People who fly small model helicopters need a servo that tilts the rotor's swashplate. It must be quick enough for aerobatics, small enough for the frames they own, and strong enough to survive a knock. Three of them work hard in each flight, outdoors, with dust and damp grass but no immersion.

We sell online under our own brand. Most returns of such servos come from stripped gears, burnt motors and torn leads, so these matter more than finish. Our repair desk must be able to change gears with a screwdriver. The servo sells at about $35, so it must cost no more than $12 to build.

It plugs into a receiver that supplies 4.8 to 6.0 V and a command pulse, through a 200 mm lead with a three-way JR plug. The lead leaves at the output end, near the base.

| Need | Target or limit |
|---|---|
| Yearly volume | 30,000 |
| Stall torque | 0.255 N m at 6 V, 0.206 N m at 4.8 V |
| Speed, unloaded, 6 V | 1,130 degrees a second |
| Pull on a 10 mm horn at stall | 2.6 kg |
| Travel | 60 degrees each way |
| Frame opening | 23.5 x 12.5 mm |
| Frame's mounting face | 17.3 mm above the servo's base |
| Frame screws, M2 | two, 27.8 mm apart, or four at 27.6 x 7.2 mm |
| Length over mounting lugs | 35 mm at most |
| Overall height | 33 mm at most |
| Output axis | on the centre line, 5.7 mm from the body's middle |
| Horn fitting | 25-tooth, 3.9 mm spline; M2 screw |
| Thumb pressing a horn on | 100 N |
| Mass without lead | 15 g at most |
| Linkage blocked for 10 s at 6 V | motor survives |
| Pull on the lead | 10 N, none reaching the solder |

# The design

**What the swashplate asks**

The pull of 2.6 kg is 25.5 N, and on a 10 mm horn that makes the 0.255 N m of the torque target. The speed target is 188 rpm. The hard cases are a stalled horn, a thumb on the spline, a blocked linkage and a tug on the lead.

**Fitting a motor, a sensor and a gear train into 23 x 12 mm**

1. **Motor upright, at the end away from the output.** A brushed flat-can motor, 10 x 8 x 12 mm, gives 2.1 mN m at stall and 34,000 rpm at 6 V. Laid along the case, its can, shaft and the sensor need 12 + 2.2 + 7.8 = 22 mm, but only 21 mm lies between 1 mm walls. It would also need a right-angle mesh. Upright, it takes 8 mm of length and drives plain spur gears above.

2. **A ratio of 179 in four meshes.** 34,000 / 188 asks for about 181. The pairs 10:45, 11:46, 14:43 and 11:34 give 179.
   - Speed: 34,000 / 179 = 190 rpm, or 1,140 degrees a second.
   - Torque: 2.1 mN m x 179 x 0.92⁴ x 0.97 = 0.26 N m, with 0.92 for each mesh and 0.97 for lead and bridge.

3. **Two gear axes, 5.7 mm apart.** The gears cross between a fixed pin at the body's middle and the output's own axis. The largest wheel is 9.44 mm across, in a room 10 mm wide. Three meshes would end on the pin, not on the output, and two would need 13.4:1 each. At these centres that means a pinion of 0.79 mm pitch diameter, smaller than its own 1.24 mm bore. With four meshes the thinnest wall under a running pinion's teeth is 0.31 mm.

**Teeth that don't strip**

4. **Steel throughout.** The last mesh carries 0.255 N m / 4.25 mm = 60 N. On a tooth 2.4 mm wide at module 0.25, with a form factor of about 0.35, that is 290 MPa at the root. Plastic teeth lose here. The three intermediate gears are 42CrMo4 at 50 HRC. The output is 420 stainless at 45 HRC, because its spline stands in the open. Moulded and hardened, both yield at about 1,200 MPa.

5. **Metal injection moulding.** Modules of 0.2 and 0.25 need special fine hobs, and in the three double gears the pinion stands directly on its wheel, with no run-out for a cutter. Moulding makes wheel and pinion in one piece, without a press joint in a thin wall. At 30,000 a year the moulds' cost is spread over many gears.

**Holding the output straight**

6. **One ball bearing above, the sensor's shaft below.** An MR74 bearing, 4 x 7 x 2 mm, sits in the roof. A second one under the output wheel has no place: the neighbouring wheel's rim passes 1.3 mm from the output's axis. The potentiometer's shaft must reach the output through the centre gear anyway. Hardened, 1.79 mm thick and held in a steel socket, it also serves as the lower support and saves a bearing's cost. With the horn's pull at the middle of the spline, its bush takes up to (25 N x 4.1 mm + 60 N x 2.55 mm) / 7.7 mm = 33 N.

7. **A separate path for the thumb.** A push goes through a steel washer and the centre gear's hub to a collar on the deck. The hub's contact with the washer is 1.76 mm², so 100 N makes 57 MPa. The collar's 6.6 mm² bears 15 MPa on average. The sensor's shaft slides in the output, so the push bypasses it except for friction in a plastic driving insert.

8. **Stops at 65 degrees.** Two lugs on the output wheel meet a rib in the top case, 5 degrees beyond the travel and well inside the sensor's 200 degree track. Stall torque at 4.04 mm is 63 N on 1.42 mm², or 44 MPa.

**A case that cools the motor and opens with a screwdriver**

9. **Four layers.** A stalled motor draws 6 V x 1.4 A = 8.4 W. An all-plastic case would insulate it, and a case milled wholly from aluminium costs too much. So only the layer round the motor is aluminium 6063, with 0.05 mm between its bore and the can's round sides. Its straight section can be extruded. Cover, gear deck and top case are PA6-GF30 mouldings.

10. **Control limits the heat.** The controller is to allow 1 s of stall, then hold the current to 0.4 A. That leaves 0.4² x 4.3 ohms = 0.7 W in the winding.

11. **Four 1.2 x 20 mm screws from below.** They enter the top case by 3.55 mm and form their own threads. Welding or gluing would shut out the repair desk.

12. **Lead squeezed at the wall.** A TPE relief is pressed into an opening smaller than its neck, and a flange stands behind the wall. The three cores are soldered to the board inside.

**Making 30,000 a year**

- Top case, deck, cover: injection moulded, the first two with drafted outer walls. The deck's seats for motor, sensor and gear pin and its dowel holes are reamed in one jig, as the last two meshes have only 0.02 mm of backlash.
- Middle case: extruded, sawn, bored, drilled, recessed and anodised.
- Intermediate gears: metal injection moulded, bores sized, hardened. The lightly loaded motor pinion stays soft.
- Output gear: moulded, then turned, tapped, broached, hardened and ground on its journal.
- Drive insert: acetal, moulded. Strain relief: TPE, moulded.
- Gear pin: 100Cr6, cut from wire, hardened and ground. Thrust washer: 301 stainless, stamped.
- Board: 0.8 mm FR4 with controller and MOSFET bridge.
- Pad and labels: die-cut PET film.
- Bought: motor, potentiometer, bearing, screws, lead with plug.

**Putting it together**

1. Press the pinion on the motor and stick the pad under it. Bond motor and potentiometer into the deck.
2. Push the board over their tags and legs, and solder it.
3. Slide the middle case over them. Thread the relief on the lead, solder the cores, seat the relief and bond the cores in it.
4. Press in the gear pin. Drop on bottom, centre and top gears, then the washer.
5. Press the insert into the output gear. Set the sensor at neutral and fit the output with its lugs at mid travel. Grease the teeth.
6. Press the bearing into the top case, and the top case onto the pin, with its dowels in the deck.
7. Fit cover, screws and labels.

For service, four screws come out and the top case is prised off the gear pin, which frees every gear but the motor's pinion. For a worn pinion the repair desk stocks the lower half ready-built: deck with gear pin, motor, pinion and sensor, board, middle case and lead. The other gears move across, and the sensor is set at neutral as in step 5.

**Against the brief**

| Target | Verdict |
|---|---|
| 30,000 a year | 120 a day over 250 working days: the chosen processes suit that, but the times for reaming and assembly are still to be worked out |
| Torque | to be tested: 0.26 N m at 6 V and 0.208 at 4.8 V by calculation, only 1 to 2% in hand on assumed efficiencies |
| Speed | to be tested: 1,140 degrees a second by calculation, only 1% in hand for drag in the gears; if speed or torque falls short, the motor must be stronger, as another ratio only trades one for the other |
| 2.6 kg on the horn | to be tested; see the sensor's shaft below |
| Travel | met: 60 degrees, stops at 65 |
| Frame opening | the body fits, at 23.0 x 12.1 mm over the side label; the soft relief stands 3.3 mm out at the base and must go through tilted, which is to be tested |
| Mounting face, screws | met: 17.3 mm; both M2 patterns |
| Length, height | met: 31.6 and 29.6 mm |
| Output axis, horn fitting | met: on the centre line, 5.7 mm from the middle; 25 teeth, 3.9 mm, M2 |
| Thumb, 100 N | to be tested: the contact stresses are low, but the washer and the deck's floor also bend, which must be calculated first |
| Mass | met by estimate: 12.9 g |
| Blocked linkage | to be tested, once the controller's firmware with its heat limit is written |
| Lead pull | to be tested |
| Lead, plug, supply | met: 200 mm, JR, 4.8 to 6 V; the lead leaves at the output end, 2.3 mm above the base |
| Gears changed with a screwdriver | met for the bottom, centre, top and output gears; missed for the motor pinion, which is pressed on a motor that is bonded and soldered in. The repair desk swaps the whole lower half instead, which the same four screws free; each worn pinion then costs a motor and a board too. This stays open: the motor must come out without solder or glue, or the buyer must agree to the swap |
| $12 to build | not costed; moulded gears, an extruded sleeve and a single ball bearing serve it; parts and labour must be priced before moulds are ordered |

Trade-offs and open points:

- The sensor's shaft bends at an estimated 320 to 445 MPa at stall. Steel of 45 HRC yields far above that, but fatigue where the flat begins is unchecked and needs a sum.
- The last mesh's flanks see an estimated 1,700 MPa. That suits a short stall, not running at stall torque. Wear and motor heat in hard flying aren't shown; they need measured flight loads to reckon from.
- Lost motion from motor to spline is about 0.9 degrees. The sensor reads the output itself, so the controller can correct it.
- The case has no seals, so dust and damp grass remain to be tested, as does a knock on the horn. If dirt or water gets in, the output and the joints need seals; the knock's load on the teeth must be estimated before release.

design.py (build123d, millimetres) builds the pieces and their assembly, and ends with product, the parts list, where each made piece names the folder of its shop programs. Its other words: bodies: what moves as one, the first standing still; joins: how the copies of a body hold; joints: a tree, each at 0 in the pose drawn; couples: gears, screws, belts and cables; cables: drawn only; order: each copy with the way it comes from, and how far; show: about six seconds of the product at work; part_of: the larger machine; yearly: how many are made in a year; spec: the ratings, loads, sizes and flows of such a product; drives: what moves each axis; tools: tool points with their payload; tolerances: datums, sizes and fits that matter, by piece. Part 1 of 2:

FILE: design.py
"""Sub-micro digital cyclic servo: 23 x 12 x 29.6 mm, metal gears, one ball bearing, 0.255 N m at 6 V."""

from collections import namedtuple
from math import acos, cos, pi, radians, sin, tan

from build123d import *


# ---- Case: cover, sleeve, deck and top stand on one another; the lettering on the labels is left off
LENGTH, WIDTH, CORNER_R = 23.0, 12.0, 1.0
COVER_H, SLEEVE_H, DECK_H = 3.2, 9.8, 4.3
SLEEVE_Z = COVER_H
DECK_Z = SLEEVE_Z + SLEEVE_H
TOP_Z = DECK_Z + DECK_H
HEIGHT = 29.6
DRAFT = 0.6
WALL, INNER_R, ROOM_CORNER = 1.0, 0.3, 2.8  # wall, inside radius, and the bevel that leaves room for a screw in each corner
LIP_T, LIP_PLAY, EXTRUSION_PLAY, LEAD_IN = 0.8, 0.05, 0.15, 0.3  # the lip and tongues that locate the sleeve
DOWEL_D, DOWEL_L, DOWEL_X, DOWEL_PITCH = 1.0, 1.2, 8.4, 9.5  # two dowels, size for size in their holes, and the gear pin set the top case on the deck

# ---- Case screws
SCREW_D, SCREW_L, SCREW_HEAD_D, SCREW_HEAD_H = 1.2, 20.0, 2.2, 0.8
SCREW_PITCH_X, SCREW_PITCH_Y = 20.4, 9.4
SCREW_SEAT_Z, SCREW_RELIEF, COVER_CHAMFER = 0.85, 2.45, 0.3
SCREW_HOLE_D, SCREW_PILOT_D, SCREW_PILOT_DEPTH = 1.3, 1.05, 4.2

# ---- Top case, heights from its rim
ROOF_H, CROWN_W, CROWN_R = 8.3, 9.6, 0.7
ROOF = [(-11.5, 6.7), (-6.6, ROOF_H), (8.0, ROOF_H), (11.5, 7.1)]
SHOULDER = [(-11.5, 5.6), (-2.0, 6.7), (7.3, 7.2), (11.5, 6.1)]
CREASE_R, EDGE_R = 4.0, 0.2
BOSS_D, BOSS_H, BOSS_HOLE_D, BOSS_CHAMFER, BOSS_BLEND = 8.8, 9.3, 4.2, 0.25, 0.1
TAB_SPAN, TAB_T, TAB_R, TAB_BLEND = 31.6, 2.8, 1.9, 0.3
TAB_LINE_H, TAB_STEP, TAB_EDGE_R = 1.05, 0.08, 0.15
TAB_HOLE_D, TAB_SLOT_W, TAB_HOLE_PITCH = 2.6, 2.0, 27.8  # M2 mounting screws
OVAL, OVAL_PITCH_X, OVAL_PITCH_Y = (2.1, 2.7, 0.9), 27.6, 7.2  # M2 mounting screws
OVAL_RIM, OVAL_RIM_DEPTH = 0.4, 0.15
ROOF_LABEL, ROOF_LABEL_X = (5.2, 8.4, 0.5), -3.1
SIDE_LABEL, SIDE_LABEL_X, SIDE_LABEL_Z = (6.0, 6.3, 0.5), 0.6, 9.7
LABEL_T, LABEL_RECESS, LABEL_MARGIN = 0.1, 0.15, 0.1

# ---- Gear train: 10:45, 11:46, 14:43, 11:34 = 179 to 1, with 1.8, 6.5, 20 and 60 N on the teeth at stall
# A mesh's backlash comes off its wheel; the last mesh's shifts add up to span the centres of the two before it
Gear = namedtuple("Gear", "teeth module shift width addendum backlash")
PRESSURE_ANGLE, DEDENDUM, ROOT_ROUND = 20, 1.25, 0.4
MOTOR_PINION, BOTTOM_WHEEL = Gear(10, 0.2, 0.4, 1.4, 0.95, 0), Gear(45, 0.2, -0.4, 0.6, 1, 0.03)
BOTTOM_PINION, CENTRE_WHEEL = Gear(11, 0.2, 0.4, 1.25, 0.95, 0), Gear(46, 0.2, -0.4, 0.7, 1, 0.03)
CENTRE_PINION, TOP_WHEEL = Gear(14, 0.2, 0.35, 1.85, 0.95, 0), Gear(43, 0.2, -0.35, 1.3, 1, 0.02)
TOP_PINION, OUTPUT_WHEEL = Gear(11, 0.25, 0.45, 2.75, 0.95, 0), Gear(34, 0.25, -0.135, 2.4, 1, 0.02)
PIN_SEAT_D, PIN_GRIP, SHAFT_BORE, RUN_PLAY = 1.2, 0.01, 1.8, 0.01  # the pin is a light push in deck and top case; the sensor's shaft slides in the output's socket
GEAR_PLAY = 0.03  # the three gears' bores are hardened after sizing, and run on ground steel
WHEEL_GAP, END_PLAY, HUB_H, BREAK = 0.35, 0.05, 0.1, 0.1  # with the end play at each face taken up, 0.2 stays between the wheels
CRUSH, GLUE_GAP, PILOT_PLAY = 0.05, 0.07, 0.01  # a side, a side, and on the diameter of a reamed seat


def centres(pinion, wheel):
    return pinion.module * (pinion.teeth + wheel.teeth) / 2


def tip_d(gear):
    return gear.module * (gear.teeth + 2 * (gear.shift + gear.addendum))


def root_d(gear):
    return gear.module * (gear.teeth + 2 * (gear.shift - DEDENDUM))


OUTPUT_X = 5.7
PIN_X = OUTPUT_X - centres(CENTRE_PINION, TOP_WHEEL)
MOTOR_X = PIN_X - centres(MOTOR_PINION, BOTTOM_WHEEL)
TRAY_DEPTH, TIP_GAP, THRUST_D, THRUST_BACK = 0.65, 0.18, 5.0, 0.8
PIN_D = PIN_SEAT_D + PIN_GRIP
PIN_BORE = PIN_D + GEAR_PLAY
PIN_L, PIN_SEAT_L, PIN_BOSS_D, PIN_BOSS_H = 10.4, 2.45, 3.2, 0.2  # the upper seat bears 43 N at stall on 1.5 of its length, 24 MPa
TRAY_Z = TOP_Z - TRAY_DEPTH
PIN_Z = TRAY_Z + PIN_BOSS_H - PIN_SEAT_L
BOTTOM_GEAR_Z = TRAY_Z + PIN_BOSS_H + END_PLAY
CENTRE_GEAR_Z = BOTTOM_GEAR_Z + BOTTOM_WHEEL.width + WHEEL_GAP
TOP_GEAR_Z = BOTTOM_GEAR_Z + BOTTOM_WHEEL.width + BOTTOM_PINION.width + HUB_H + END_PLAY
OUTPUT_Z = CENTRE_GEAR_Z + CENTRE_WHEEL.width + CENTRE_PINION.width + HUB_H + END_PLAY
PIN_BOSS_Z = TOP_GEAR_Z + TOP_WHEEL.width + TOP_PINION.width + HUB_H + END_PLAY

# ---- Output: 25-tooth 3.9 mm micro servo spline, M2 horn screw, MR74 bearing
SPLINE_TEETH, SPLINE_D, SPLINE_ROOT_D, SPLINE_L, SPLINE_CHAMFER = 25, 3.9, 3.45, 2.4, 0.3
NECK_D, HORN_THREAD_D, HORN_PITCH, HORN_MOUTH_D = 3.3, 2.0, 0.4, 2.4
HORN_THREAD_L = 4.0
BEARING_BORE, BEARING_D, BEARING_W, BEARING_RACE_D, COLLAR_H = 4.0, 7.0, 2.0, 4.8, 0.35
OUTPUT_L = HEIGHT - OUTPUT_Z
BEARING_Z = OUTPUT_Z + OUTPUT_WHEEL.width + COLLAR_H
SEAT_PLAY, SEAT_SHOULDER, SEAT_RIBS, SEAT_RIB_D = 0.04, 0.45, 6, 1.2
WASHER_D, WASHER_BORE, WASHER_T, WASHER_PLAY = 4.8, 1.9, 0.3, 0.1
INSERT_D, INSERT_FLAT, INSERT_L, INSERT_GRIP, INSERT_PLAY = 3.6, 1.6, 0.8, 0.06, 0.08  # grip on the diameter, play a side
DRIVE_RIB_D, DRIVE_RIB_PITCH, DRIVE_RIB_CRUSH = 0.3, 0.8, 0.06
POCKET_L = WASHER_T + END_PLAY + INSERT_L
SOCKET_L = 3.8  # the potentiometer's shaft lies in steel from the insert's pocket to here, and is the output's lower support
TRAVEL, STOP_ANGLE = 60, 65
LUG_W, LUG_H, LUG_REACH, BARE_R, STOP_RIB_R, STOP_RIB_W = 1.2, 1.8, 4.55, 3.4, 3.65, 2.0

# ---- Motor, potentiometer and board
MOTOR_D, MOTOR_FLATS, MOTOR_L, MOTOR_NOSE_D, MOTOR_NOSE_H = 10.0, 8.0, 12.0, 3.0, 0.6
MOTOR_SHAFT_D, MOTOR_SHAFT_L, MOTOR_TAG_PITCH, PINION_GRIP = 1.0, 2.2, 5.9, 0.015
MOTOR_KEY_D, MOTOR_KEY_H, MOTOR_KEY_Y, MOTOR_KEY_PLAY = 1.2, 0.6, 3.2, 0.06
ARMATURE_D, ARMATURE_TOP, ARMATURE_L, COMMUTATOR_D, COMMUTATOR_L, AIR_GAP, SHAFT_END = 6.0, -1.3, 7.0, 1.8, 2.2, 0.15, -11.9
MOTOR_BORE_D, BORE_CHAMFER = 10.1, 0.2
DECK_CORE_D, DECK_CORE_PITCH = 1.8, 8.2
POT_W, POT_H, POT_BUSH_D, POT_BUSH_H = 7.8, 3.8, 3.0, 1.5
POT_SHAFT_D, POT_FLAT, POT_LEG_PITCH, POT_LEG_X = SHAFT_BORE - RUN_PLAY, 0.7, 2.2, -2.25
CENTRE_BORE = POT_SHAFT_D + GEAR_PLAY
WIPER_D, WIPER_TOP, WIPER_T, WIPER_GIVE, BUSH_PLAY = 5.6, -1.0, 1.5, 0.25, 0.005
POT_Z = TRAY_Z - END_PLAY - POT_BUSH_H
LEG_D, LEG_HOLE_D, LEG_PROUD, LEG_POINT = 0.5, 0.8, 0.6, 0.15
BOARD_Z, BOARD_T, BOARD_W, BOARD_ROUND_X, BOARD_END_X, BOARD_CORNER = 2.8, 0.8, 8.2, -5.8, 9.5, 1.25
PAD_T, PAD = 0.25, (7.6, 4.2, 1.0)
LEAD_PAD_X, LEAD_PAD_PITCH = 8.25, 1.15
MOTOR_Z = BOARD_Z + BOARD_T + PAD_T + MOTOR_L
FLOOR_T, TONGUE_X, TONGUE_PITCH, TONGUE_L, TONGUE_H, BOARD_PLAY = 1.0, 1.2, 10.0, 1.6, 0.55, 0.25
RECESS, RECESS_DEPTH = (15.0, BOARD_W + 2 * (BOARD_PLAY + LIP_T + LIP_PLAY), 1.6), 0.75

# ---- Lead, strain relief and JR plug (three sockets for 0.64 square pins)
WIRE_D = 1.0
WIRE_Z = BOARD_Z - WIRE_D / 2
RELIEF_NECK_W, RELIEF_H, RELIEF_R = 4.4, 2.6, 0.5
RELIEF_NOSE_W, RELIEF_NOSE_L = 5.2, 3.3
RELIEF_FLANGE_T, RELIEF_FLANGE_RISE = 0.8, 1.0
NOTCH_W, NOTCH_H = 4.1, 2.3  # the case squeezes the relief's neck onto the cores, by a fifth of its rubber
PLUG_L, PLUG_W, PLUG_T, PLUG_PITCH, PLUG_COLLAR_L, PLUG_COLLAR = 14.0, 7.8, 2.6, 2.54, 5.0, 0.25
PLUG_KEY, PLUG_MOUTH, PLUG_FRONT_T, WINDOW_X, WINDOW_L, LATCH_L, LATCH_SLIT = 0.6, 0.9, 0.8, 7.6, 2.0, 3.0, 0.2
CONTACT_W, CONTACT_T, CONTACT_L, CRIMP_D, CRIMP_L = 1.6, 0.2, 6.6, 1.5, 5.8
PLUG_AT, PLUG_HEADING = (-16.0, -37.0), -52

ON_BASE = (Align.CENTER, Align.CENTER, Align.MIN)
HANGING = (Align.CENTER, Align.CENTER, Align.MAX)
ALONG_X = (Align.MIN, Align.CENTER, Align.CENTER)
SCREWS = [(sx * SCREW_PITCH_X / 2, sy * SCREW_PITCH_Y / 2) for sx in (-1, 1) for sy in (-1, 1)]
DOWELS = [(DOWEL_X, side * DOWEL_PITCH / 2) for side in (-1, 1)]
MOTOR_TAGS = [(MOTOR_X, side * MOTOR_TAG_PITCH / 2) for side in (-1, 1)]
POT_LEGS = [(OUTPUT_X + POT_LEG_X, k * POT_LEG_PITCH) for k in (-1, 0, 1)]


# ---- Sketches that several pieces share
def room_outline(z, inset=0.0):
    """The inside of the case, with a bevel past each screw."""
    with BuildSketch(Plane.XY.offset(z)) as room:
        Rectangle(LENGTH - 2 * (WALL + inset), WIDTH - 2 * (WALL + inset))
        chamfer(room.vertices(), ROOM_CORNER - inset * 2 * tan(radians(22.5)) * cos(radians(45)))
        fillet(room.vertices(), 0.5)
    return room.sketch


def side_outline(top, drop=0.0, arched=False):
    """All that lies under a roof line, seen from the side."""
    (x0, z0), second, third, (x3, z3) = [(x, z - drop) for x, z in top]
    with BuildSketch(Plane.XZ) as side:
        with BuildLine():
            if arched:
                ThreePointArc((x0, z0), second, third)
            else:
                Polyline((x0, z0), second, third)
            Polyline(third, (x3, z3), (x3 + 1, z3), (x3 + 1, -1), (x0 - 1, -1), (x0 - 1, z0), (x0, z0))
        make_face()
        fillet(side.vertices().filter_by(lambda v: x0 + 1 < v.X < x3 - 1), CREASE_R - drop)
    return side.sketch


def half_section(corners):
    """Half section of a round piece, from (radius, z) corners."""
    with BuildSketch(Plane.XZ) as half:
        with BuildLine():
            Polyline(*corners, close=True)
        make_face()
    return half.sketch


def polar(radius, angle):
    return radius * cos(angle), radius * sin(angle)


def tooth_outline(gear, z=0.0):
    """Involute teeth with full round roots, the first on +x."""
    alpha, pitch_r = radians(PRESSURE_ANGLE), gear.module * gear.teeth / 2
    base_r, root_r, tip_r = pitch_r * cos(alpha), root_d(gear) / 2, tip_d(gear) / 2
    start_r = max(base_r, root_r + gear.module * ROOT_ROUND)
    thickness = gear.module * (pi / 2 + 2 * gear.shift * tan(alpha)) - gear.backlash

    def half_angle(radius):
        roll = acos(min(base_r / radius, 1))
        return thickness / (2 * pitch_r) + tan(alpha) - alpha - tan(roll) + roll

    step, edges = 2 * pi / gear.teeth, []
    for middle in (k * step for k in range(gear.teeth)):
        rising, falling = ([polar(r, middle + side * half_angle(r)) for r in (start_r, (start_r + tip_r) / 2, tip_r)] for side in (-1, 1))
        root = falling[0], polar(root_r, middle + step / 2), polar(start_r, middle + step - half_angle(start_r))
        edges += [Edge.make_three_point_arc(*rising), Edge.make_line(rising[-1], falling[-1]), Edge.make_three_point_arc(*falling), Edge.make_three_point_arc(*root)]
    outline = Face(Wire(edges))
    return Pos(0, 0, z) * (outline if outline.normal_at().Z > 0 else -outline)


def spline_outline(z):
    step = 2 * pi / SPLINE_TEETH
    tooth = ((SPLINE_ROOT_D, -0.42), (SPLINE_D, -0.14), (SPLINE_D, 0.14), (SPLINE_ROOT_D, 0.42))
    with BuildSketch(Plane.XY.offset(z)) as spline:
        Polygon(*(polar(diameter / 2, (k + share) * step) for k in range(SPLINE_TEETH) for diameter, share in tooth), align=None)
    return spline.sketch


def stop_sector(offset, radius):
    """What lies within radius, between two faces that stand offset beyond the stop angles."""
    apex, (x, y) = -offset / sin(radians(STOP_ANGLE)), polar(WIDTH, radians(STOP_ANGLE))
    with BuildSketch() as sector:
        Polygon((apex, 0), (apex + x, -y), (WIDTH, 0), (apex + x, y), align=None)
        Circle(radius, mode=Mode.INTERSECT)
    return sector.sketch


def flatted(diameter, flat, z=0.0, grow=0.0):
    """A round with one flat, toward +x: it fits one way only."""
    with BuildSketch(Plane.XY.offset(z)) as section:
        Circle(diameter / 2 + grow)
        with Locations((flat + grow, 0)):
            Rectangle(diameter, diameter, align=(Align.MIN, Align.CENTER), mode=Mode.SUBTRACT)
    return section.sketch


def motor_outline(x=0.0, grow=0.0):
    """The flat can, with its flats across the case."""
    with BuildSketch() as can:
        with Locations((x, 0)):
            Circle(MOTOR_D / 2 + grow)
            Rectangle(MOTOR_FLATS + 2 * grow, 2 * MOTOR_D, mode=Mode.INTERSECT)
    return can.sketch


def pot_outline(z, x=0.0, grow=0.0):
    """Round at one end and square at the other, so that it can't turn in its pocket."""
    radius = POT_W / 2 + grow
    with BuildSketch(Plane.XY.offset(z)) as body:
        with Locations((x, 0)):
            Circle(radius)
            Rectangle(radius, 2 * radius, align=(Align.MAX, Align.CENTER))
        fillet(body.vertices().group_by(Axis.X)[0], 0.5)
    return body.sketch


def relief_section(x, width):
    """The strain relief across the lead."""
    with BuildSketch(Plane.YZ.offset(x)) as section:
        RectangleRounded(width, RELIEF_H, RELIEF_R)
    return section.sketch


def lead_slot(x):
    with BuildSketch(Plane.YZ.offset(x)) as slot:
        SlotOverall(3 * WIRE_D, WIRE_D)
    return slot.sketch


# ---- Case
def ceiling_edges(block):
    """Where the upright faces of a block meet its roof."""
    upright = [face for face in block.faces() if face.bounding_box().min.Z < 1]
    return [edge for face in upright for edge in face.edges() if edge.bounding_box().min.Z > 1]


def top_case_room():
    # The gear room, bearing seat and blind holes of the top case
    with BuildPart() as crown:
        extrude(room_outline(0), ROOF_H, taper=DRAFT)
        extrude(side_outline(ROOF, WALL), CROWN_W / 2 - LIP_T, both=True, mode=Mode.INTERSECT)
    with BuildPart() as room:
        extrude(room_outline(0), ROOF_H, taper=DRAFT)
        extrude(side_outline(SHOULDER, WALL, arched=True), WIDTH, both=True, mode=Mode.INTERSECT)
        fillet(ceiling_edges(room.part), INNER_R)
        add(crown.part)
        # Ribs that carry the dowels, and room round the centre and output wheels
        with Locations(*DOWELS):
            Cylinder(DOWEL_D / 2 + BREAK, ROOF_H, align=ON_BASE, mode=Mode.SUBTRACT)
        with Locations((OUTPUT_X, 0)):
            Cylinder(tip_d(CENTRE_WHEEL) / 2 + TIP_GAP, CENTRE_GEAR_Z + CENTRE_WHEEL.width + WHEEL_GAP - TOP_Z, align=ON_BASE)
        with Locations((OUTPUT_X, 0, BEARING_Z - TOP_Z)):
            Cylinder(LUG_REACH + TIP_GAP, BEARING_Z - TOP_Z, align=HANGING)
            Cylinder(BOSS_D / 2 + 0.2, 2, align=ON_BASE, mode=Mode.SUBTRACT)
        with Locations((PIN_X, 0, PIN_BOSS_Z - TOP_Z)):
            Cylinder(PIN_BOSS_D / 2, 2, align=ON_BASE, mode=Mode.SUBTRACT)
        # Seat of the MR74 bearing: ribs crush on its outer ring, and the shoulder touches that ring only
        seat_r = (BEARING_D + SEAT_PLAY) / 2
        with Locations((OUTPUT_X, 0, BEARING_Z - TOP_Z)):
            Cylinder(seat_r, BEARING_W, align=ON_BASE)
            with PolarLocations((BEARING_D + SEAT_RIB_D) / 2 - CRUSH, SEAT_RIBS, 180 / SEAT_RIBS):
                Cylinder(SEAT_RIB_D / 2, BEARING_W, align=ON_BASE, mode=Mode.SUBTRACT)
            Cone(seat_r + LEAD_IN / 2, seat_r - LEAD_IN / 2, LEAD_IN, align=ON_BASE)
            Cylinder(seat_r - SEAT_SHOULDER, BEARING_W + BREAK, align=ON_BASE)
            Cylinder(BOSS_HOLE_D / 2, TOP_Z + BOSS_H - BEARING_Z, align=ON_BASE)
        # The rib on the end wall that the output gear's lugs meet
        with Locations((OUTPUT_X + STOP_RIB_R, 0, OUTPUT_Z - WHEEL_GAP - TOP_Z)):
            Box(2 * WALL, STOP_RIB_W, BOSS_H, align=(Align.MIN, Align.CENTER, Align.MIN), mode=Mode.SUBTRACT)
        with Locations((PIN_X, 0, PIN_BOSS_Z - TOP_Z)):
            Cylinder(PIN_SEAT_D / 2, PIN_Z + PIN_L + END_PLAY - PIN_BOSS_Z, align=ON_BASE)
            Cone(PIN_SEAT_D / 2 + BREAK, PIN_SEAT_D / 2, BREAK, align=ON_BASE)
        with Locations(*SCREWS):
            Cylinder(SCREW_PILOT_D / 2, SCREW_PILOT_DEPTH, align=ON_BASE)
            Cone(SCREW_HOLE_D / 2, SCREW_PILOT_D / 2, LEAD_IN, align=ON_BASE)
    return room.part


def top_case_block(width, corner, top, arched):
    """One storey of the top case: a drafted block under a roof line, with blended edges."""
    with BuildPart() as block:
        with BuildSketch():
            RectangleRounded(LENGTH, width, corner)
        extrude(amount=BOSS_H, taper=DRAFT)
        extrude(side_outline(top, arched=arched), WIDTH, both=True, mode=Mode.INTERSECT)
        fillet(ceiling_edges(block.part), EDGE_R)
    return block.part


def tab_blend():
    """The tabs above their mould line, with a round edge, blended into the end walls."""
    with BuildPart() as plate:
        with BuildSketch(Plane.XY.offset(TAB_LINE_H)):
            RectangleRounded(TAB_SPAN - 2 * TAB_STEP, WIDTH - 2 * TAB_STEP, TAB_R - TAB_STEP)
        extrude(amount=TAB_T - TAB_LINE_H, taper=DRAFT)
        fillet(plate.edges().group_by(Axis.Z)[-1], TAB_EDGE_R)
    with BuildPart() as tabs:
        with BuildSketch():
            RectangleRounded(LENGTH, WIDTH, CORNER_R)
        extrude(amount=TAB_T + 1, taper=DRAFT)
        Box(TAB_SPAN + 2, WIDTH + 2, TAB_T, align=ON_BASE)
        fillet(tabs.faces().filter_by(Plane.XY).sort_by(Axis.Z)[1].inner_wires()[0].edges(), TAB_BLEND)
        with Locations((0, 0, TAB_LINE_H)):
            Box(LENGTH + 2 * WALL, WIDTH - 2 * (TAB_STEP + EDGE_R), TAB_T, align=ON_BASE, mode=Mode.INTERSECT)
        add(plate.part)
    return tabs.part


def make_top_case():
    with BuildPart() as top:
        add(top_case_block(WIDTH, CORNER_R, SHOULDER, arched=True))
        add(top_case_block(CROWN_W, CROWN_R, ROOF, arched=False))
        with Locations((OUTPUT_X, 0, BOSS_H)):
            Cylinder(BOSS_D / 2, 2.6, align=HANGING)
        fillet(top.edges(Select.NEW), BOSS_BLEND)
        chamfer(top.edges().group_by(Axis.Z)[-1], BOSS_CHAMFER)
        # Mounting tabs, stepped at their mould line
        with BuildSketch():
            RectangleRounded(TAB_SPAN, WIDTH, TAB_R)
        extrude(amount=TAB_LINE_H, taper=DRAFT)
        add(tab_blend())
        with BuildSketch():
            with GridLocations(TAB_HOLE_PITCH, 0, 2, 1):
                Circle(TAB_HOLE_D / 2)
            with GridLocations(TAB_SPAN, 0, 2, 1):
                Rectangle(TAB_SPAN - TAB_HOLE_PITCH, TAB_SLOT_W)
            with GridLocations(OVAL_PITCH_X, OVAL_PITCH_Y, 2, 2):
                RectangleRounded(*OVAL)
        extrude(amount=TAB_T, mode=Mode.SUBTRACT)
        with BuildSketch(Plane.XY.offset(TAB_T)):
            with GridLocations(OVAL_PITCH_X, OVAL_PITCH_Y, 2, 2):
                RectangleRounded(OVAL[0] + 2 * OVAL_RIM, OVAL[1] + 2 * OVAL_RIM, OVAL[2] + OVAL_RIM)
        extrude(amount=-OVAL_RIM_DEPTH, mode=Mode.SUBTRACT)
        with Locations((0, 0, TAB_T)), GridLocations(TAB_HOLE_PITCH, 0, 2, 1):
            Cone(TAB_HOLE_D / 2 - BREAK, TAB_HOLE_D / 2 + BREAK, 2 * BREAK, align=HANGING, mode=Mode.SUBTRACT)
        with BuildSketch(Plane.XY.offset(ROOF_H)):
            with Locations((ROOF_LABEL_X, 0)):
                RectangleRounded(ROOF_LABEL[0] + 2 * LABEL_MARGIN, ROOF_LABEL[1] + 2 * LABEL_MARGIN, ROOF_LABEL[2] + LABEL_MARGIN)
        extrude(amount=-LABEL_RECESS, mode=Mode.SUBTRACT)
        add(top_case_room(), mode=Mode.SUBTRACT)
        # Dowels into the deck
        with Locations(*DOWELS):
            Cylinder(DOWEL_D / 2, DOWEL_L, align=HANGING)
        chamfer(top.edges().group_by(Axis.Z)[0], 2 * BREAK)
    return top.part


def deck_room(stock):
    # Seats of motor and potentiometer under the deck
    motor_ceiling, pot_ceiling = MOTOR_Z - DECK_Z, POT_Z - DECK_Z
    with BuildPart() as room:
        extrude(pot_outline(0, OUTPUT_X, GLUE_GAP), pot_ceiling)
        fillet(room.edges().group_by(Axis.Z)[-1], INNER_R)
        extrude(motor_outline(MOTOR_X, GLUE_GAP), motor_ceiling)
        with Locations((PIN_X, 0)), GridLocations(0, DECK_CORE_PITCH, 1, 2):
            Cylinder(DECK_CORE_D / 2, motor_ceiling, align=ON_BASE)
        fillet(room.edges().group_by(Axis.Z)[-1], INNER_R)
        extrude(pot_outline(0, OUTPUT_X, GLUE_GAP), -LIP_T, taper=-5)
        extrude(motor_outline(MOTOR_X, GLUE_GAP + BREAK), LEAD_IN, taper=20)
        # The flats clock the motor's tags; this key enters the hole in its face, so that it seats with its plus tag on one side only
        with Locations((MOTOR_X, MOTOR_KEY_Y, motor_ceiling)):
            Cone(MOTOR_KEY_D / 2 - BREAK, (MOTOR_KEY_D - MOTOR_KEY_PLAY) / 2, MOTOR_KEY_H - BREAK, align=HANGING, mode=Mode.SUBTRACT)
        with Locations((MOTOR_X, 0)):
            Cylinder((MOTOR_NOSE_D + PILOT_PLAY - stock) / 2, DECK_H, align=ON_BASE)
        with Locations((OUTPUT_X, 0)):
            Cylinder((POT_BUSH_D + PILOT_PLAY - stock) / 2, DECK_H, align=ON_BASE)
    return room.part


def deck_tray(stock):
    # The tray that the gears stand in, with the pin's boss and the holes for pin and dowels
    floor = TRAY_Z - DECK_Z
    with BuildPart() as tray:
        extrude(room_outline(floor), TRAY_DEPTH)
        with Locations(*DOWELS):
            Cylinder(DOWEL_D / 2 + LIP_T, DECK_H, align=ON_BASE, mode=Mode.SUBTRACT)
        with Locations((PIN_X, 0, floor)):
            Cylinder(PIN_BOSS_D / 2, PIN_BOSS_H, align=ON_BASE, mode=Mode.SUBTRACT)
        with Locations((PIN_X, 0, floor + PIN_BOSS_H)):
            Cylinder((PIN_SEAT_D - stock) / 2, PIN_SEAT_L, align=HANGING)
            Cone(PIN_SEAT_D / 2 - BREAK, PIN_SEAT_D / 2 + BREAK, 2 * BREAK, align=HANGING)
        with Locations((0, 0, DECK_H)), Locations(*DOWELS):
            Cylinder((DOWEL_D - stock) / 2, DOWEL_L + LEAD_IN, align=HANGING)
            Cone(DOWEL_D / 2 - BREAK, DOWEL_D / 2 + BREAK, 2 * BREAK, align=HANGING)
    return tray.part


def make_gear_deck(stock=0.0):
    """stock is left in the three seats that set the gears' centres and in the dowels' holes, for drill and reamer."""
    with BuildPart() as deck:
        with BuildSketch(Plane.XY.offset(DECK_H)):
            RectangleRounded(LENGTH, WIDTH, CORNER_R)
        extrude(amount=-DECK_H, taper=DRAFT)
        # Lip into the sleeve
        extrude(room_outline(0, EXTRUSION_PLAY), -LIP_T, taper=2)
        with Locations((OUTPUT_X - POT_W / 2 + 0.8, 0, 0)):
            Box(LENGTH, WIDTH, 2, align=(Align.MAX, Align.CENTER, Align.MAX), mode=Mode.SUBTRACT)
        add(deck_tray(stock), mode=Mode.SUBTRACT)
        # A push on the spline comes down on this collar, through thrust washer and centre gear; it is open toward the bottom gear
        with BuildSketch(Plane.XY.offset(TRAY_Z - DECK_Z)):
            with Locations((OUTPUT_X, 0)):
                Circle(THRUST_D / 2)
                Circle(THRUST_D / 2 - LIP_T, mode=Mode.SUBTRACT)
            with Locations((OUTPUT_X - THRUST_BACK, 0)):
                Rectangle(THRUST_D, THRUST_D, align=(Align.MAX, Align.CENTER), mode=Mode.SUBTRACT)
        extrude(amount=CENTRE_GEAR_Z - END_PLAY - TRAY_Z)
        with Locations(*SCREWS):
            Cylinder(SCREW_HOLE_D / 2, DECK_H, align=ON_BASE, mode=Mode.SUBTRACT)
        add(deck_room(stock), mode=Mode.SUBTRACT)
    return deck.part


def relief_notch(base_z):
    # The opening for the strain relief, in a layer that stands at base_z
    with BuildPart() as notch:
        with Locations((LENGTH / 2 - WALL, 0, WIRE_Z - base_z)):
            Box(2 * WALL, NOTCH_W, NOTCH_H)
    return notch.part


def sleeve_section():
    # The extruded section: round at the motor's end, to take the heat from the can's round sides
    with BuildSketch() as section:
        add(room_outline(0))
        with Locations((MOTOR_X, 0)):
            Rectangle(LENGTH, WIDTH, align=(Align.MAX, Align.CENTER), mode=Mode.SUBTRACT)
            Circle(WIDTH / 2 - WALL)
    with BuildSketch() as sleeve:
        RectangleRounded(LENGTH, WIDTH, CORNER_R)
        add(section.sketch, mode=Mode.SUBTRACT)
    return sleeve.sketch


def make_middle_case():
    with BuildPart() as sleeve:
        extrude(sleeve_section(), SLEEVE_H)
        with Locations((MOTOR_X, 0)):
            Cylinder(MOTOR_BORE_D / 2, SLEEVE_H, align=ON_BASE, mode=Mode.SUBTRACT)
        with Locations((MOTOR_X, 0, SLEEVE_H)):
            Cone(MOTOR_BORE_D / 2 - 1, MOTOR_BORE_D / 2 + BORE_CHAMFER, 1 + BORE_CHAMFER, align=HANGING, mode=Mode.SUBTRACT)
        with Locations(*SCREWS):
            Cylinder(SCREW_HOLE_D / 2, SLEEVE_H, align=ON_BASE, mode=Mode.SUBTRACT)
        add(relief_notch(SLEEVE_Z), mode=Mode.SUBTRACT)
        # Milled seat for the cover's tongues
        with BuildSketch():
            with Locations((TONGUE_X, 0)):
                RectangleRounded(*RECESS)
        extrude(amount=RECESS_DEPTH, mode=Mode.SUBTRACT)
    return sleeve.part


def make_bottom_cover():
    with BuildPart() as cover:
        with BuildSketch():
            RectangleRounded(LENGTH, WIDTH, CORNER_R)
        extrude(amount=COVER_H)
        chamfer(cover.edges().group_by(Axis.Z)[0], COVER_CHAMFER)
        # Corners relieved for the screw heads
        with BuildSketch():
            with GridLocations(LENGTH, WIDTH, 2, 2):
                RectangleRounded(2 * SCREW_RELIEF, 2 * SCREW_RELIEF, SCREW_RELIEF - (LENGTH - SCREW_PITCH_X) / 2)
        extrude(amount=SCREW_SEAT_Z, mode=Mode.SUBTRACT)
        with Locations(*SCREWS):
            Cylinder(SCREW_HOLE_D / 2, COVER_H, align=ON_BASE, mode=Mode.SUBTRACT)
        extrude(room_outline(FLOOR_T), COVER_H, mode=Mode.SUBTRACT)
        fillet(cover.edges().filter_by_position(Axis.Z, FLOOR_T - 0.01, FLOOR_T + 0.01), INNER_R)
        # Four tongues that enter the sleeve and flank the board, each with a ledge under its edge
        tongue_y = BOARD_W / 2 + BOARD_PLAY + LIP_T / 2
        with Locations((TONGUE_X, 0, FLOOR_T)):
            with GridLocations(TONGUE_PITCH, 2 * tongue_y, 2, 2):
                Box(TONGUE_L, LIP_T, COVER_H - FLOOR_T, align=ON_BASE)
            with GridLocations(TONGUE_PITCH, BOARD_W + 2 * BOARD_PLAY, 2, 2):
                Box(TONGUE_L, 1.5 * LIP_T, BOARD_Z - BOARD_PLAY - FLOOR_T, align=ON_BASE)
        with BuildSketch(Plane.XY.offset(COVER_H)):
            with Locations((TONGUE_X, 0)), GridLocations(TONGUE_PITCH, 2 * tongue_y, 2, 2):
                Rectangle(TONGUE_L, LIP_T)
        extrude(amount=TONGUE_H, taper=8)
        add(relief_notch(0), mode=Mode.SUBTRACT)
    return cover.part


def make_strain_relief():
    """Origin on the lead's centre line, in the case's end face."""
    with BuildPart() as relief:
        extrude(relief_section(0, RELIEF_NOSE_W), RELIEF_NOSE_L)
        fillet(relief.edges().group_by(Axis.X)[-1], 0.3)
        extrude(relief_section(0, RELIEF_NECK_W), -WALL)
        # The flange lies in the case's bevels and stands up behind the sleeve's wall
        with BuildSketch(Plane.XY.offset(-RELIEF_H / 2)):
            with Locations((-WALL - RELIEF_FLANGE_T / 2, 0)):
                Trapezoid(RELIEF_NECK_W + 2 * RELIEF_FLANGE_T, RELIEF_FLANGE_T, 45, rotation=-90)
        extrude(amount=RELIEF_H + RELIEF_FLANGE_RISE)
        extrude(lead_slot(0), RELIEF_NOSE_L, both=True, mode=Mode.SUBTRACT)
    return relief.part


def film(size, thickness):
    with BuildPart() as sheet:
        with BuildSketch():
            RectangleRounded(*size)
        extrude(amount=thickness)
    return sheet.part


def make_roof_label():
    return film(ROOF_LABEL, LABEL_T)


def make_side_label():
    return film(SIDE_LABEL, LABEL_T)


def make_insulating_pad():
    return film(PAD, PAD_T)


# ---- Gears
def compound_gear(wheel, pinion, bore):
    """Wheel, pinion, and a plain hub that takes the end thrust off the teeth."""
    with BuildPart() as gear:
        extrude(tooth_outline(wheel), wheel.width)
        extrude(tooth_outline(pinion, wheel.width), pinion.width)
        with Locations((0, 0, wheel.width + pinion.width)):
            Cylinder(root_d(pinion) / 2 - RUN_PLAY, HUB_H, align=ON_BASE)
        with Locations(Rot(X=180)):
            CounterSinkHole(bore / 2, bore / 2 + BREAK, counter_sink_angle=90)
    return gear.part


def make_motor_pinion(bore=MOTOR_SHAFT_D - PINION_GRIP):
    with BuildPart() as gear:
        extrude(tooth_outline(MOTOR_PINION), MOTOR_PINION.width)
        with Locations(Rot(X=180)):
            CounterSinkHole(bore / 2, bore / 2 + BREAK, counter_sink_angle=90)
    return gear.part


def make_bottom_gear(bore=PIN_BORE):
    return compound_gear(BOTTOM_WHEEL, BOTTOM_PINION, bore)


def make_centre_gear(bore=CENTRE_BORE):
    return compound_gear(CENTRE_WHEEL, CENTRE_PINION, bore)


def make_top_gear(bore=PIN_BORE):
    return compound_gear(TOP_WHEEL, TOP_PINION, bore)


def output_wheel():
    # The wheel, bare between its two stop lugs where no tooth ever meshes, with its collar and the pockets for washer and insert
    with BuildPart() as wheel:
        extrude(tooth_outline(OUTPUT_WHEEL), OUTPUT_WHEEL.width)
        extrude(stop_sector(STOP_RIB_W / 2 + LUG_W, LUG_REACH), LUG_H)
        extrude(stop_sector(STOP_RIB_W / 2, LUG_REACH + 1), OUTPUT_WHEEL.width, mode=Mode.SUBTRACT)
        Cylinder(BARE_R, OUTPUT_WHEEL.width, align=ON_BASE)
        Cylinder(BEARING_RACE_D / 2, BEARING_Z - OUTPUT_Z, align=ON_BASE)
        extrude(flatted(INSERT_D, INSERT_FLAT), POCKET_L, mode=Mode.SUBTRACT)
        Cone(WASHER_D / 2 + WASHER_PLAY, (WASHER_D + WASHER_PLAY) / 2, WASHER_T, align=ON_BASE, mode=Mode.SUBTRACT)
    return wheel.part


def make_output_gear():
    collar_top, spline_z = BEARING_Z - OUTPUT_Z, OUTPUT_L - SPLINE_L
    journal_r, neck_r, spline_r = BEARING_BORE / 2, NECK_D / 2, SPLINE_D / 2
    journal_top = collar_top + BEARING_W
    with BuildPart() as gear:
        add(output_wheel())
        revolve(half_section([(0, collar_top), (journal_r, collar_top), (journal_r, journal_top), (neck_r, journal_top + journal_r - neck_r), (neck_r, spline_z), (0, spline_z)]), Axis.Z)
        extrude(spline_outline(spline_z), SPLINE_L)
        revolve(half_section([(spline_r - SPLINE_CHAMFER, OUTPUT_L), (spline_r + 1, OUTPUT_L), (spline_r + 1, OUTPUT_L - SPLINE_CHAMFER - 1)]), Axis.Z, mode=Mode.SUBTRACT)
        # M2 for the horn screw
        with Locations((0, 0, OUTPUT_L)):
            CounterSinkHole(HORN_THREAD_D / 2, HORN_MOUTH_D / 2, HORN_THREAD_L, 90)
            Hole((HORN_THREAD_D - HORN_PITCH) / 2)
        with Locations(Location((0, 0, POCKET_L), (180, 0, 0))):
            CounterSinkHole(SHAFT_BORE / 2, SHAFT_BORE / 2 + BREAK, SOCKET_L - POCKET_L, 90)
    return gear.part


def make_drive_insert():
    """Pressed into the gear, against the pocket's flat. Only two small ribs touch the shaft's flat: they crush on it, turn it without play, and slide along it under about 10 N."""
    with BuildPart() as insert:
        extrude(flatted(INSERT_D + INSERT_GRIP, INSERT_FLAT), INSERT_L)
        chamfer(insert.edges().group_by(Axis.Z)[-1], 2 * BREAK)
        extrude(flatted(POT_SHAFT_D, POT_FLAT, grow=INSERT_PLAY), INSERT_L, mode=Mode.SUBTRACT)
        with Locations((POT_FLAT - DRIVE_RIB_CRUSH + DRIVE_RIB_D / 2, 0)), GridLocations(0, DRIVE_RIB_PITCH, 1, 2):
            Cylinder(DRIVE_RIB_D / 2, INSERT_L, align=ON_BASE)
        Cone(POT_SHAFT_D / 2 + BREAK, POT_FLAT, LEAD_IN, align=ON_BASE, mode=Mode.SUBTRACT)
    return insert.part


def make_thrust_washer():
    """Bridges the insert's pocket, so that the output bears on the centre gear's hub steel to steel."""
    with BuildPart() as washer:
        Cylinder(WASHER_D / 2, WASHER_T, align=ON_BASE)
        Hole(WASHER_BORE / 2)
    return washer.part


def make_gear_pin():
    with BuildPart() as pin:
        Cylinder(PIN_D / 2, PIN_L, align=ON_BASE)
        chamfer(pin.edges().filter_by(GeomType.CIRCLE), BREAK)
    return pin.part


def make_board():
    """Parts stand on +z; the board is fitted with them facing the bottom cover."""
    with BuildPart() as board:
        with BuildSketch() as outline:
            with Locations((BOARD_ROUND_X, 0)):
                Circle(BOARD_W / 2)
                Rectangle(BOARD_END_X - BOARD_ROUND_X, BOARD_W, align=(Align.MIN, Align.CENTER))
            chamfer(outline.vertices().group_by(Axis.X)[-1], BOARD_CORNER)
            with Locations(*MOTOR_TAGS, *POT_LEGS):
                Circle(LEG_HOLE_D / 2, mode=Mode.SUBTRACT)
        extrude(amount=BOARD_T)
    return board.part


# ---- Bought parts
def make_case_screw():
    with BuildPart() as screw:
        Cylinder(SCREW_HEAD_D / 2, SCREW_HEAD_H, align=ON_BASE)
        fillet(screw.edges().group_by(Axis.Z)[-1], 0.25)
        Cylinder(SCREW_D / 2, SCREW_L, align=HANGING)
        chamfer(screw.edges().group_by(Axis.Z)[0], 0.2)
        with BuildSketch(Plane.XY.offset(SCREW_HEAD_H)):
            Rectangle(1.3, 0.3)
            Rectangle(0.3, 1.3)
        extrude(amount=-0.45, mode=Mode.SUBTRACT)
    return screw.part


def make_bearing_outer_ring():
    with BuildPart() as ring:
        Cylinder(BEARING_D / 2, BEARING_W, align=ON_BASE)
        chamfer(ring.edges().filter_by(GeomType.CIRCLE), BREAK)
        Hole(BEARING_RACE_D / 2 + 0.03)
    return ring.part


def make_bearing_inner_ring():
    with BuildPart() as ring:
        Cylinder(BEARING_RACE_D / 2, BEARING_W, align=ON_BASE)
        Hole(BEARING_BORE / 2)
        chamfer(ring.edges().filter_by(GeomType.CIRCLE).group_by(SortBy.RADIUS)[0], 0.15)
    return ring.part


def rotor_section(play=0.0, gap=0.0):
    """Shaft, armature and commutator, with room round them."""
    shaft_r, armature_r, commutator_r = MOTOR_SHAFT_D / 2 + play, ARMATURE_D / 2 + gap, COMMUTATOR_D / 2 + gap
    top, step, under, end = ARMATURE_TOP + gap, ARMATURE_TOP - ARMATURE_L - gap, ARMATURE_TOP - ARMATURE_L - COMMUTATOR_L - gap, SHAFT_END - gap
    return half_section([(0, MOTOR_SHAFT_L), (shaft_r, MOTOR_SHAFT_L), (shaft_r, top), (armature_r, top), (armature_r, step), (commutator_r, step),
                         (commutator_r, under), (shaft_r, under), (shaft_r, end), (0, end)])


def make_motor_can():
    """Origin in the front face. The shaft's rear end lies open, for the anvil when the pinion is pressed on."""
    with BuildPart() as can:
        extrude(motor_outline(), -MOTOR_L)
        chamfer(can.edges().filter_by(Plane.XY), LEAD_IN)
        Cylinder(MOTOR_NOSE_D / 2, MOTOR_NOSE_H, align=ON_BASE)
        chamfer(can.edges().group_by(Axis.Z)[-1], BREAK)
        with Locations((0, MOTOR_KEY_Y)):
            Hole(MOTOR_KEY_D / 2, MOTOR_KEY_H)
        with Locations((0, 0, -MOTOR_L)), GridLocations(0, MOTOR_TAG_PITCH, 1, 2):
            Cylinder(LEG_D / 2, PAD_T + BOARD_T + LEG_PROUD, align=HANGING)
        chamfer(can.edges().group_by(Axis.Z)[0], LEG_POINT)
        revolve(rotor_section(BUSH_PLAY, AIR_GAP), Axis.Z, mode=Mode.SUBTRACT)
    return can.part


def make_motor_rotor():
    with BuildPart() as rotor:
        revolve(rotor_section(), Axis.Z)
        chamfer(rotor.edges().group_by(Axis.Z)[-1], BREAK)
    return rotor.part


def make_potentiometer_body():
    """Origin in the face that seats under the deck. The wiper's spring holds its carrier up, and gives further than the output can sink."""
    with BuildPart() as body:
        extrude(pot_outline(0), -POT_H)
        chamfer(body.edges().group_by(Axis.Z)[-1], LEAD_IN)
        Cylinder(POT_BUSH_D / 2, POT_BUSH_H, align=ON_BASE)
        chamfer(body.edges().group_by(Axis.Z)[-1], BREAK)
        with Locations((POT_LEG_X, 0, -POT_H)), GridLocations(0, POT_LEG_PITCH, 1, 3):
            Cylinder(LEG_D / 2, POT_Z - POT_H - BOARD_Z + LEG_PROUD, align=HANGING)
        chamfer(body.edges().group_by(Axis.Z)[0], LEG_POINT)
        Hole(POT_SHAFT_D / 2 + BUSH_PLAY, POT_BUSH_H)
        with Locations((0, 0, WIPER_TOP + END_PLAY)):
            Cylinder(WIPER_D / 2 + BREAK, END_PLAY + WIPER_T + WIPER_GIVE, align=HANGING, mode=Mode.SUBTRACT)
    return body.part


def make_potentiometer_shaft():
    """Wiper carrier and shaft: the centre gear runs on its round length, the flat drives. It is hardened, as it also carries the output's lower end."""
    flat_z = OUTPUT_Z - POT_Z
    with BuildPart() as shaft:
        with Locations((0, 0, WIPER_TOP)):
            Cylinder(WIPER_D / 2, WIPER_T, align=HANGING)
            Cylinder(POT_SHAFT_D / 2, flat_z - WIPER_TOP, align=ON_BASE)
        extrude(flatted(POT_SHAFT_D, POT_FLAT, flat_z), SOCKET_L - WIPER_GIVE)
        chamfer(shaft.edges().group_by(Axis.Z)[-1], BREAK)
    return shaft.part

def make_plug_housing():
    """Origin in the rear face; the sockets point along +x, the latches lie on +z."""
    with BuildPart() as plug:
        Box(PLUG_L, PLUG_W, PLUG_T, align=ALONG_X)
        chamfer(plug.edges().filter_by(Axis.X).group_by(Axis.Z)[0], PLUG_KEY)
        Box(PLUG_COLLAR_L, PLUG_W + 2 * PLUG_COLLAR, PLUG_T, align=ALONG_X)
        with GridLocations(0, PLUG_PITCH, 1, 3):
            Box(PLUG_L - PLUG_FRONT_T, CONTACT_W, CONTACT_W, align=ALONG_X, mode=Mode.SUBTRACT)
            Box(PLUG_L, PLUG_MOUTH, PLUG_MOUTH, align=ALONG_X, mode=Mode.SUBTRACT)
        # A window over each contact, and a slit each side of its latch
        with BuildSketch():
            with Locations((WINDOW_X, 0)), GridLocations(0, PLUG_PITCH, 1, 3):
                Rectangle(WINDOW_L, CONTACT_W)
                with GridLocations(0, CONTACT_W - LATCH_SLIT, 1, 2):
                    Rectangle(LATCH_L + WINDOW_L / 2, LATCH_SLIT, align=(Align.MAX, Align.CENTER))
        extrude(amount=PLUG_T, mode=Mode.SUBTRACT)
    return plug.part


def make_plug_contact():
    socket_x, bore = PLUG_L - PLUG_FRONT_T - CONTACT_L, CONTACT_W - 2 * CONTACT_T
    with BuildPart() as contact:
        with Locations((socket_x, 0)):
            Box(CONTACT_L, CONTACT_W, CONTACT_W, align=ALONG_X)
            Box(CONTACT_L, bore, bore, align=ALONG_X, mode=Mode.SUBTRACT)
        with BuildSketch(Plane.YZ.offset(socket_x + CONTACT_T)):
            Circle(CRIMP_D / 2)
            Circle(WIRE_D / 2, mode=Mode.SUBTRACT)
        extrude(amount=-CRIMP_L)
    return contact.part


# ---- Places
def on_axis(x, z, angle=0.0):
    return Location((x, 0, z), angle)


def meshed_angles():
    """The angles of top, centre and bottom gear and motor pinion at which their teeth mesh with the output at neutral."""
    angle, angles = 0, []
    for wheel, pinion, toward in ((OUTPUT_WHEEL, TOP_PINION, 180), (TOP_WHEEL, CENTRE_PINION, 0), (CENTRE_WHEEL, BOTTOM_PINION, 180), (BOTTOM_WHEEL, MOTOR_PINION, 180)):
        angle = (toward + 180 + (180 - (angle - toward) * wheel.teeth) / pinion.teeth) % (360 / pinion.teeth)
        angles.append(angle)
    return angles


TOP_ANGLE, CENTRE_ANGLE, BOTTOM_ANGLE, MOTOR_ANGLE = meshed_angles()
PLUG_PLACE = Location((*PLUG_AT, PLUG_W / 2 + PLUG_COLLAR), PLUG_HEADING) * Rot(X=90)

# The lead's centre line outside the case, with the ribbon's twist from flat
LEAD_ROUTE = [((21.5, 0, 2.1), 0), ((27, 0, 2.8), 0), ((34, 0, 5.0), 0), ((43, 3, 12), 40), ((41, 13, 25), 90), ((20, 23, 31), 90), ((-5, 31, 31), 90),
              ((-26, 25, 20), 90), ((-40, 10, 6), 90), ((-41, -8, 2.3), 90), ((-27.5, -24, 3.8), 90)]


def core_route(k):
    """One core, from its pad on the board to its contact in the plug; k is -1 for black, 0 for red and 1 for orange."""
    inside = [((LEAD_PAD_X, -k * LEAD_PAD_PITCH, WIRE_Z), (1, 0, 0)), ((LENGTH / 2 - WALL - RELIEF_FLANGE_T, -k * WIRE_D, WIRE_Z), (1, 0, 0)), ((LENGTH / 2 + RELIEF_NOSE_L, -k * WIRE_D, WIRE_Z), (1, 0, 0))]
    heading = Vector(*polar(1, radians(PLUG_HEADING)))
    line = [Vector(LENGTH / 2 + RELIEF_NOSE_L, 0, WIRE_Z), *(Vector(point) for point, _ in LEAD_ROUTE), PLUG_PLACE.position]
    outside = []
    for before, point, after, (_, twist) in zip(line, line[1:], line[2:], LEAD_ROUTE):
        way = ((point - before).normalized() + (after - point).normalized()).normalized()
        flat = way.cross(Vector(0, 0, 1)).normalized()
        across = flat * cos(radians(twist)) + flat.cross(way) * sin(radians(twist))
        outside.append((point + across * k * WIRE_D, way))
    in_plug = [((PLUG_PLACE * Pos(x, k * PLUG_PITCH, 0)).position, heading) for x in (0, 3)]
    return [["case", list(point), list(way)] for point, way in inside + outside + in_plug]


if __name__ == "__main__":
    screw, contact = make_case_screw(), make_plug_contact()
    assembly = Compound(children=[
        Location((0, 0, DECK_Z)) * make_gear_deck(),  # Gear deck-1
        Location((0, 0, TOP_Z)) * make_top_case(),  # Top case-1
        Location((0, 0, SLEEVE_Z)) * make_middle_case(),  # Middle case-1
        Location((0, 0, 0)) * make_bottom_cover(),  # Bottom cover-1
        *[Location((x, y, SCREW_SEAT_Z), (180, 0, 0)) * screw for x, y in SCREWS],  # Case screw
        on_axis(MOTOR_X, MOTOR_Z) * make_motor_can(),  # Motor can-1
        on_axis(MOTOR_X, MOTOR_Z) * make_motor_rotor(),  # Motor rotor-1
        on_axis(MOTOR_X, MOTOR_Z + MOTOR_SHAFT_L - MOTOR_PINION.width, MOTOR_ANGLE) * make_motor_pinion(),  # Motor pinion-1
        on_axis(PIN_X, PIN_Z) * make_gear_pin(),  # Gear pin-1
        on_axis(PIN_X, BOTTOM_GEAR_Z, BOTTOM_ANGLE) * make_bottom_gear(),  # Bottom gear-1
        on_axis(OUTPUT_X, CENTRE_GEAR_Z, CENTRE_ANGLE) * make_centre_gear(),  # Centre gear-1
        on_axis(PIN_X, TOP_GEAR_Z, TOP_ANGLE) * make_top_gear(),  # Top gear-1
        on_axis(OUTPUT_X, OUTPUT_Z) * make_output_gear(),  # Output gear-1
        on_axis(OUTPUT_X, OUTPUT_Z + POCKET_L - INSERT_L) * make_drive_insert(),  # Drive insert-1
        on_axis(OUTPUT_X, OUTPUT_Z) * make_thrust_washer(),  # Thrust washer-1
        on_axis(OUTPUT_X, BEARING_Z) * make_bearing_outer_ring(),  # Bearing outer ring-1
        on_axis(OUTPUT_X, BEARING_Z) * make_bearing_inner_ring(),  # Bearing inner ring-1
        on_axis(OUTPUT_X, POT_Z) * make_potentiometer_body(),  # Potentiometer body-1
        on_axis(OUTPUT_X, POT_Z) * make_potentiometer_shaft(),  # Potentiometer shaft-1
        Location((0, 0, BOARD_Z + BOARD_T), (180, 0, 0)) * make_board(),  # Board-1
        on_axis(MOTOR_X, BOARD_Z + BOARD_T) * make_insulating_pad(),  # Insulating pad-1
        Location((LENGTH / 2, 0, WIRE_Z)) * make_strain_relief(),  # Strain relief-1
        Location((ROOF_LABEL_X, 0, TOP_Z + ROOF_H - LABEL_RECESS)) * make_roof_label(),  # Roof label-1
        Location((SIDE_LABEL_X, -WIDTH / 2, SIDE_LABEL_Z), (90, 0, 0)) * make_side_label(),  # Side label-1
        PLUG_PLACE * make_plug_housing(),  # Plug housing-1
        *[PLUG_PLACE * Pos(0, k * PLUG_PITCH, 0) * contact for k in (-1, 0, 1)],  # Plug contact
    ])

MOTOR = "brushed DC motor, flat can 10 x 8 x 12, 6 V 1.4 A, 34000 rpm, 2.1 mN m at stall, 1 mm shaft"
POT = "servo potentiometer 5 kOhm, 200 degrees, 8 mm, metal bush, flatted 1.8 mm shaft hardened to 45 HRC"
BEARING = "ball bearing MR74 4 x 7 x 2"
PLUG = "JR servo plug, 3 crimp sockets at 2.54, on a 200 mm three-core lead, 6 V 3 A"
UP, DOWN = [0, 0, 1], [0, 0, -1]

product = {
    "name": "Sub-micro digital helicopter cyclic servo",
    "yearly": 30000,
    "part_of": "model helicopter",
    "pieces": {
        "Top case": {"folder": "top_case", "material": "PA6-GF30", "finish": "black plastic"},
        "Gear deck": {"folder": "gear_deck", "material": "PA6-GF30", "finish": "black plastic"},
        "Middle case": {"folder": "middle_case", "material": "aluminium 6063-T6", "finish": "anodised aluminium"},
        "Bottom cover": {"folder": "bottom_cover", "material": "PA6-GF30", "finish": "black plastic"},
        "Strain relief": {"folder": "strain_relief", "material": "TPE", "finish": "black rubber"},
        "Motor pinion": {"folder": "motor_pinion", "material": "alloy steel 42CrMo4", "finish": "steel"},
        "Bottom gear": {"folder": "bottom_gear", "material": "alloy steel 42CrMo4", "finish": "steel"},
        "Centre gear": {"folder": "centre_gear", "material": "alloy steel 42CrMo4", "finish": "steel"},
        "Top gear": {"folder": "top_gear", "material": "alloy steel 42CrMo4", "finish": "steel"},
        "Output gear": {"folder": "output_gear", "material": "stainless steel 420", "finish": "stainless steel"},
        "Drive insert": {"folder": "drive_insert", "material": "acetal (POM)", "finish": "white plastic"},
        "Thrust washer": {"folder": "thrust_washer", "material": "stainless spring steel 301", "finish": "stainless steel"},
        "Gear pin": {"folder": "gear_pin", "material": "bearing steel 100Cr6", "finish": "steel"},
        "Board": {"folder": "board", "material": "FR4", "finish": "green plastic"},
        # Pad and labels are self-adhesive film; the adhesive has no thickness here
        "Insulating pad": {"folder": "insulating_pad", "material": "PET", "finish": "white plastic"},
        "Roof label": {"folder": "roof_label", "material": "PET", "finish": "black plastic"},
        "Side label": {"folder": "side_label", "material": "PET", "finish": "#c9c9c6 plastic"},
        "Case screw": {"bought": "thread-forming screw for plastics 1.2 x 20, pan head, cross recess PH00", "material": "steel", "finish": "nickel", "grams": 0.17,
                       "threads": [{"male": True, "d": SCREW_D, "pitch": -0.4, "from": [0, 0, -SCREW_L], "to": [0, 0, 5 - SCREW_L]}]},
        "Motor can": {"bought": MOTOR, "material": "steel", "finish": "nickel", "grams": 2.2},
        "Motor rotor": {"bought": MOTOR, "material": "steel", "finish": "copper", "grams": 1.0},
        "Potentiometer body": {"bought": POT, "material": "PBT-GF30", "finish": "green plastic", "grams": 0.35},
        "Potentiometer shaft": {"bought": POT, "material": "stainless steel 420", "finish": "steel", "grams": 0.2},
        "Bearing outer ring": {"bought": BEARING, "material": "bearing steel 100Cr6", "finish": "steel", "grams": 0.18},
        "Bearing inner ring": {"bought": BEARING, "material": "bearing steel 100Cr6", "finish": "steel", "grams": 0.08},
        "Plug housing": {"bought": PLUG, "material": "PBT-GF30", "finish": "black plastic", "grams": 0.22},
        "Plug contact": {"bought": PLUG, "material": "phosphor bronze", "finish": "tin", "grams": 0.06},
    },
    "bodies": {
        "case": ["Gear deck-1"],
        "output": ["Output gear-1", "Drive insert-1", "Thrust washer-1", "Bearing inner ring-1", "Potentiometer shaft-1"],
        "top gear": ["Top gear-1"],
        "centre gear": ["Centre gear-1"],
        "bottom gear": ["Bottom gear-1"],
        "rotor": ["Motor rotor-1", "Motor pinion-1"],
    },
    # The bearing's inner ring is a slip fit on the ground journal; the potentiometer's shaft is keyed in the insert, whose ribs slide along it
    # Below, the bearing is shut in by output gear, thrust washer, centre gear and the deck's collar, with 0.1 of play
    "joins": [
        ["Motor pinion-1", "Motor rotor-1", "press"],  # until the ram meets the shaft's end
        ["Drive insert-1", "Output gear-1", "press"],
        ["Gear pin-1", "Gear deck-1", "press"],
        ["Gear pin-1", "Top case-1", "press"],
        ["Bearing outer ring-1", "Top case-1", "press"],
        ["Potentiometer body-1", "Gear deck-1", "glue"],
        ["Motor can-1", "Gear deck-1", "glue"],
        ["Insulating pad-1", "Motor can-1", "glue"],
        ["Board-1", "Motor can-1", "solder"],
        ["Board-1", "Potentiometer body-1", "solder"],
        ["Roof label-1", "Top case-1", "glue"],
        ["Side label-1", "Middle case-1", "glue"],
    ],
    # Bores and seats that are held closer than their process's usual band, and gauged
    "tolerances": {
        "Motor pinion": {"features": [{"at": [0, 0, MOTOR_PINION.width / 2], "size": [0, 0.008]}]},
        **{gear: {"features": [{"at": [0, 0, wheel.width], "size": [-0.02, 0.02]}]}
           for gear, wheel in (("Bottom gear", BOTTOM_WHEEL), ("Centre gear", CENTRE_WHEEL), ("Top gear", TOP_WHEEL))},
        "Gear deck": {"features": [{"at": [PIN_X, 0, PIN_Z + PIN_SEAT_L / 2 - DECK_Z], "d": PIN_SEAT_D, "size": [0, 0.02]}]},
        "Top case": {"features": [{"at": [PIN_X, 0, (PIN_BOSS_Z + PIN_Z + PIN_L) / 2 - TOP_Z], "d": PIN_SEAT_D, "size": [-0.035, 0.035]}]},
    },
    "joints": [
        # The range is the controller's; the lugs meet their rib 5 degrees further on, well inside the potentiometer's track
        {"name": "output", "type": "hinge", "on": "case", "moves": "output", "at": [OUTPUT_X, 0, BEARING_Z], "axis": UP, "range": [-TRAVEL, TRAVEL]},
        {"name": "top gear", "type": "hinge", "on": "case", "moves": "top gear", "at": [PIN_X, 0, TOP_GEAR_Z], "axis": UP},
        # It runs on the potentiometer's shaft, which turns with the output; its angle is given against the case
        {"name": "centre gear", "type": "hinge", "on": "case", "moves": "centre gear", "at": [OUTPUT_X, 0, CENTRE_GEAR_Z], "axis": UP},
        {"name": "bottom gear", "type": "hinge", "on": "case", "moves": "bottom gear", "at": [PIN_X, 0, BOTTOM_GEAR_Z], "axis": UP},
        {"name": "rotor", "type": "hinge", "on": "case", "moves": "rotor", "at": [MOTOR_X, 0, MOTOR_Z], "axis": UP},
    ],
    # Lost motion between motor and spline is 0.9 degrees: 0.4 in the teeth, 0.5 in the bores; the potentiometer reads the spline itself
    # Teeth, pin and shaft carry a film of lithium grease that is no piece here
    "couples": [
        {"follows": "top gear", "drive": "output", "ratio": -OUTPUT_WHEEL.teeth / TOP_PINION.teeth, "between": ["Top gear-1", "Output gear-1"]},
        {"follows": "centre gear", "drive": "top gear", "ratio": -TOP_WHEEL.teeth / CENTRE_PINION.teeth, "between": ["Centre gear-1", "Top gear-1"]},
        {"follows": "bottom gear", "drive": "centre gear", "ratio": -CENTRE_WHEEL.teeth / BOTTOM_PINION.teeth, "between": ["Bottom gear-1", "Centre gear-1"]},
        {"follows": "rotor", "drive": "bottom gear", "ratio": -BOTTOM_WHEEL.teeth / MOTOR_PINION.teeth, "between": ["Motor pinion-1", "Bottom gear-1"]},
    ],
    # 2.1 mN m x 179 x 0.92 at each mesh x 0.97 in lead and bridge = 0.26 N m at 6 V; 34000 rpm / 179 = 60 degrees in 0.053 s
    # U1 reckons the winding's heat from duty and speed: it allows 1 s of stall, then holds the current to 0.4 A until the load eases
    "drives": [{"joint": "output", "by": ["Motor can-1", "Motor rotor-1"], "rated": 0.206, "peak": 0.255, "speed": 1130, "brake": False}],
    "tools": [{"on": "Output gear-1", "at": [OUTPUT_X, 0, HEIGHT], "payload_kg": 2.6}],
    # Rails: VS, 4.8 to 6 V from the receiver, 1.4 A at stall, by the red core; its return by the black core; 3.3 V, 10 mA, from regulator U2.
    # Motor: MOSFET bridge Q1 to Q4 (5 A), through its two tags, soldered into the board. Potentiometer: 3.3 V, wiper and ground, by its three legs, to the ADC of U1.
    # Command pulse: orange core, through R1 to U1. There is no brake and no stop button: cutting VS stops the drive.
    # The three cores are one ribbon, soldered to the board's pads and bonded in the strain relief; they are drawn as three cables
    "cables": [{"d": WIRE_D, "finish": colour, "through": core_route(k)} for k, colour in ((-1, "black plastic"), (0, "#e01030 plastic"), (1, "#ff7420 plastic"))],
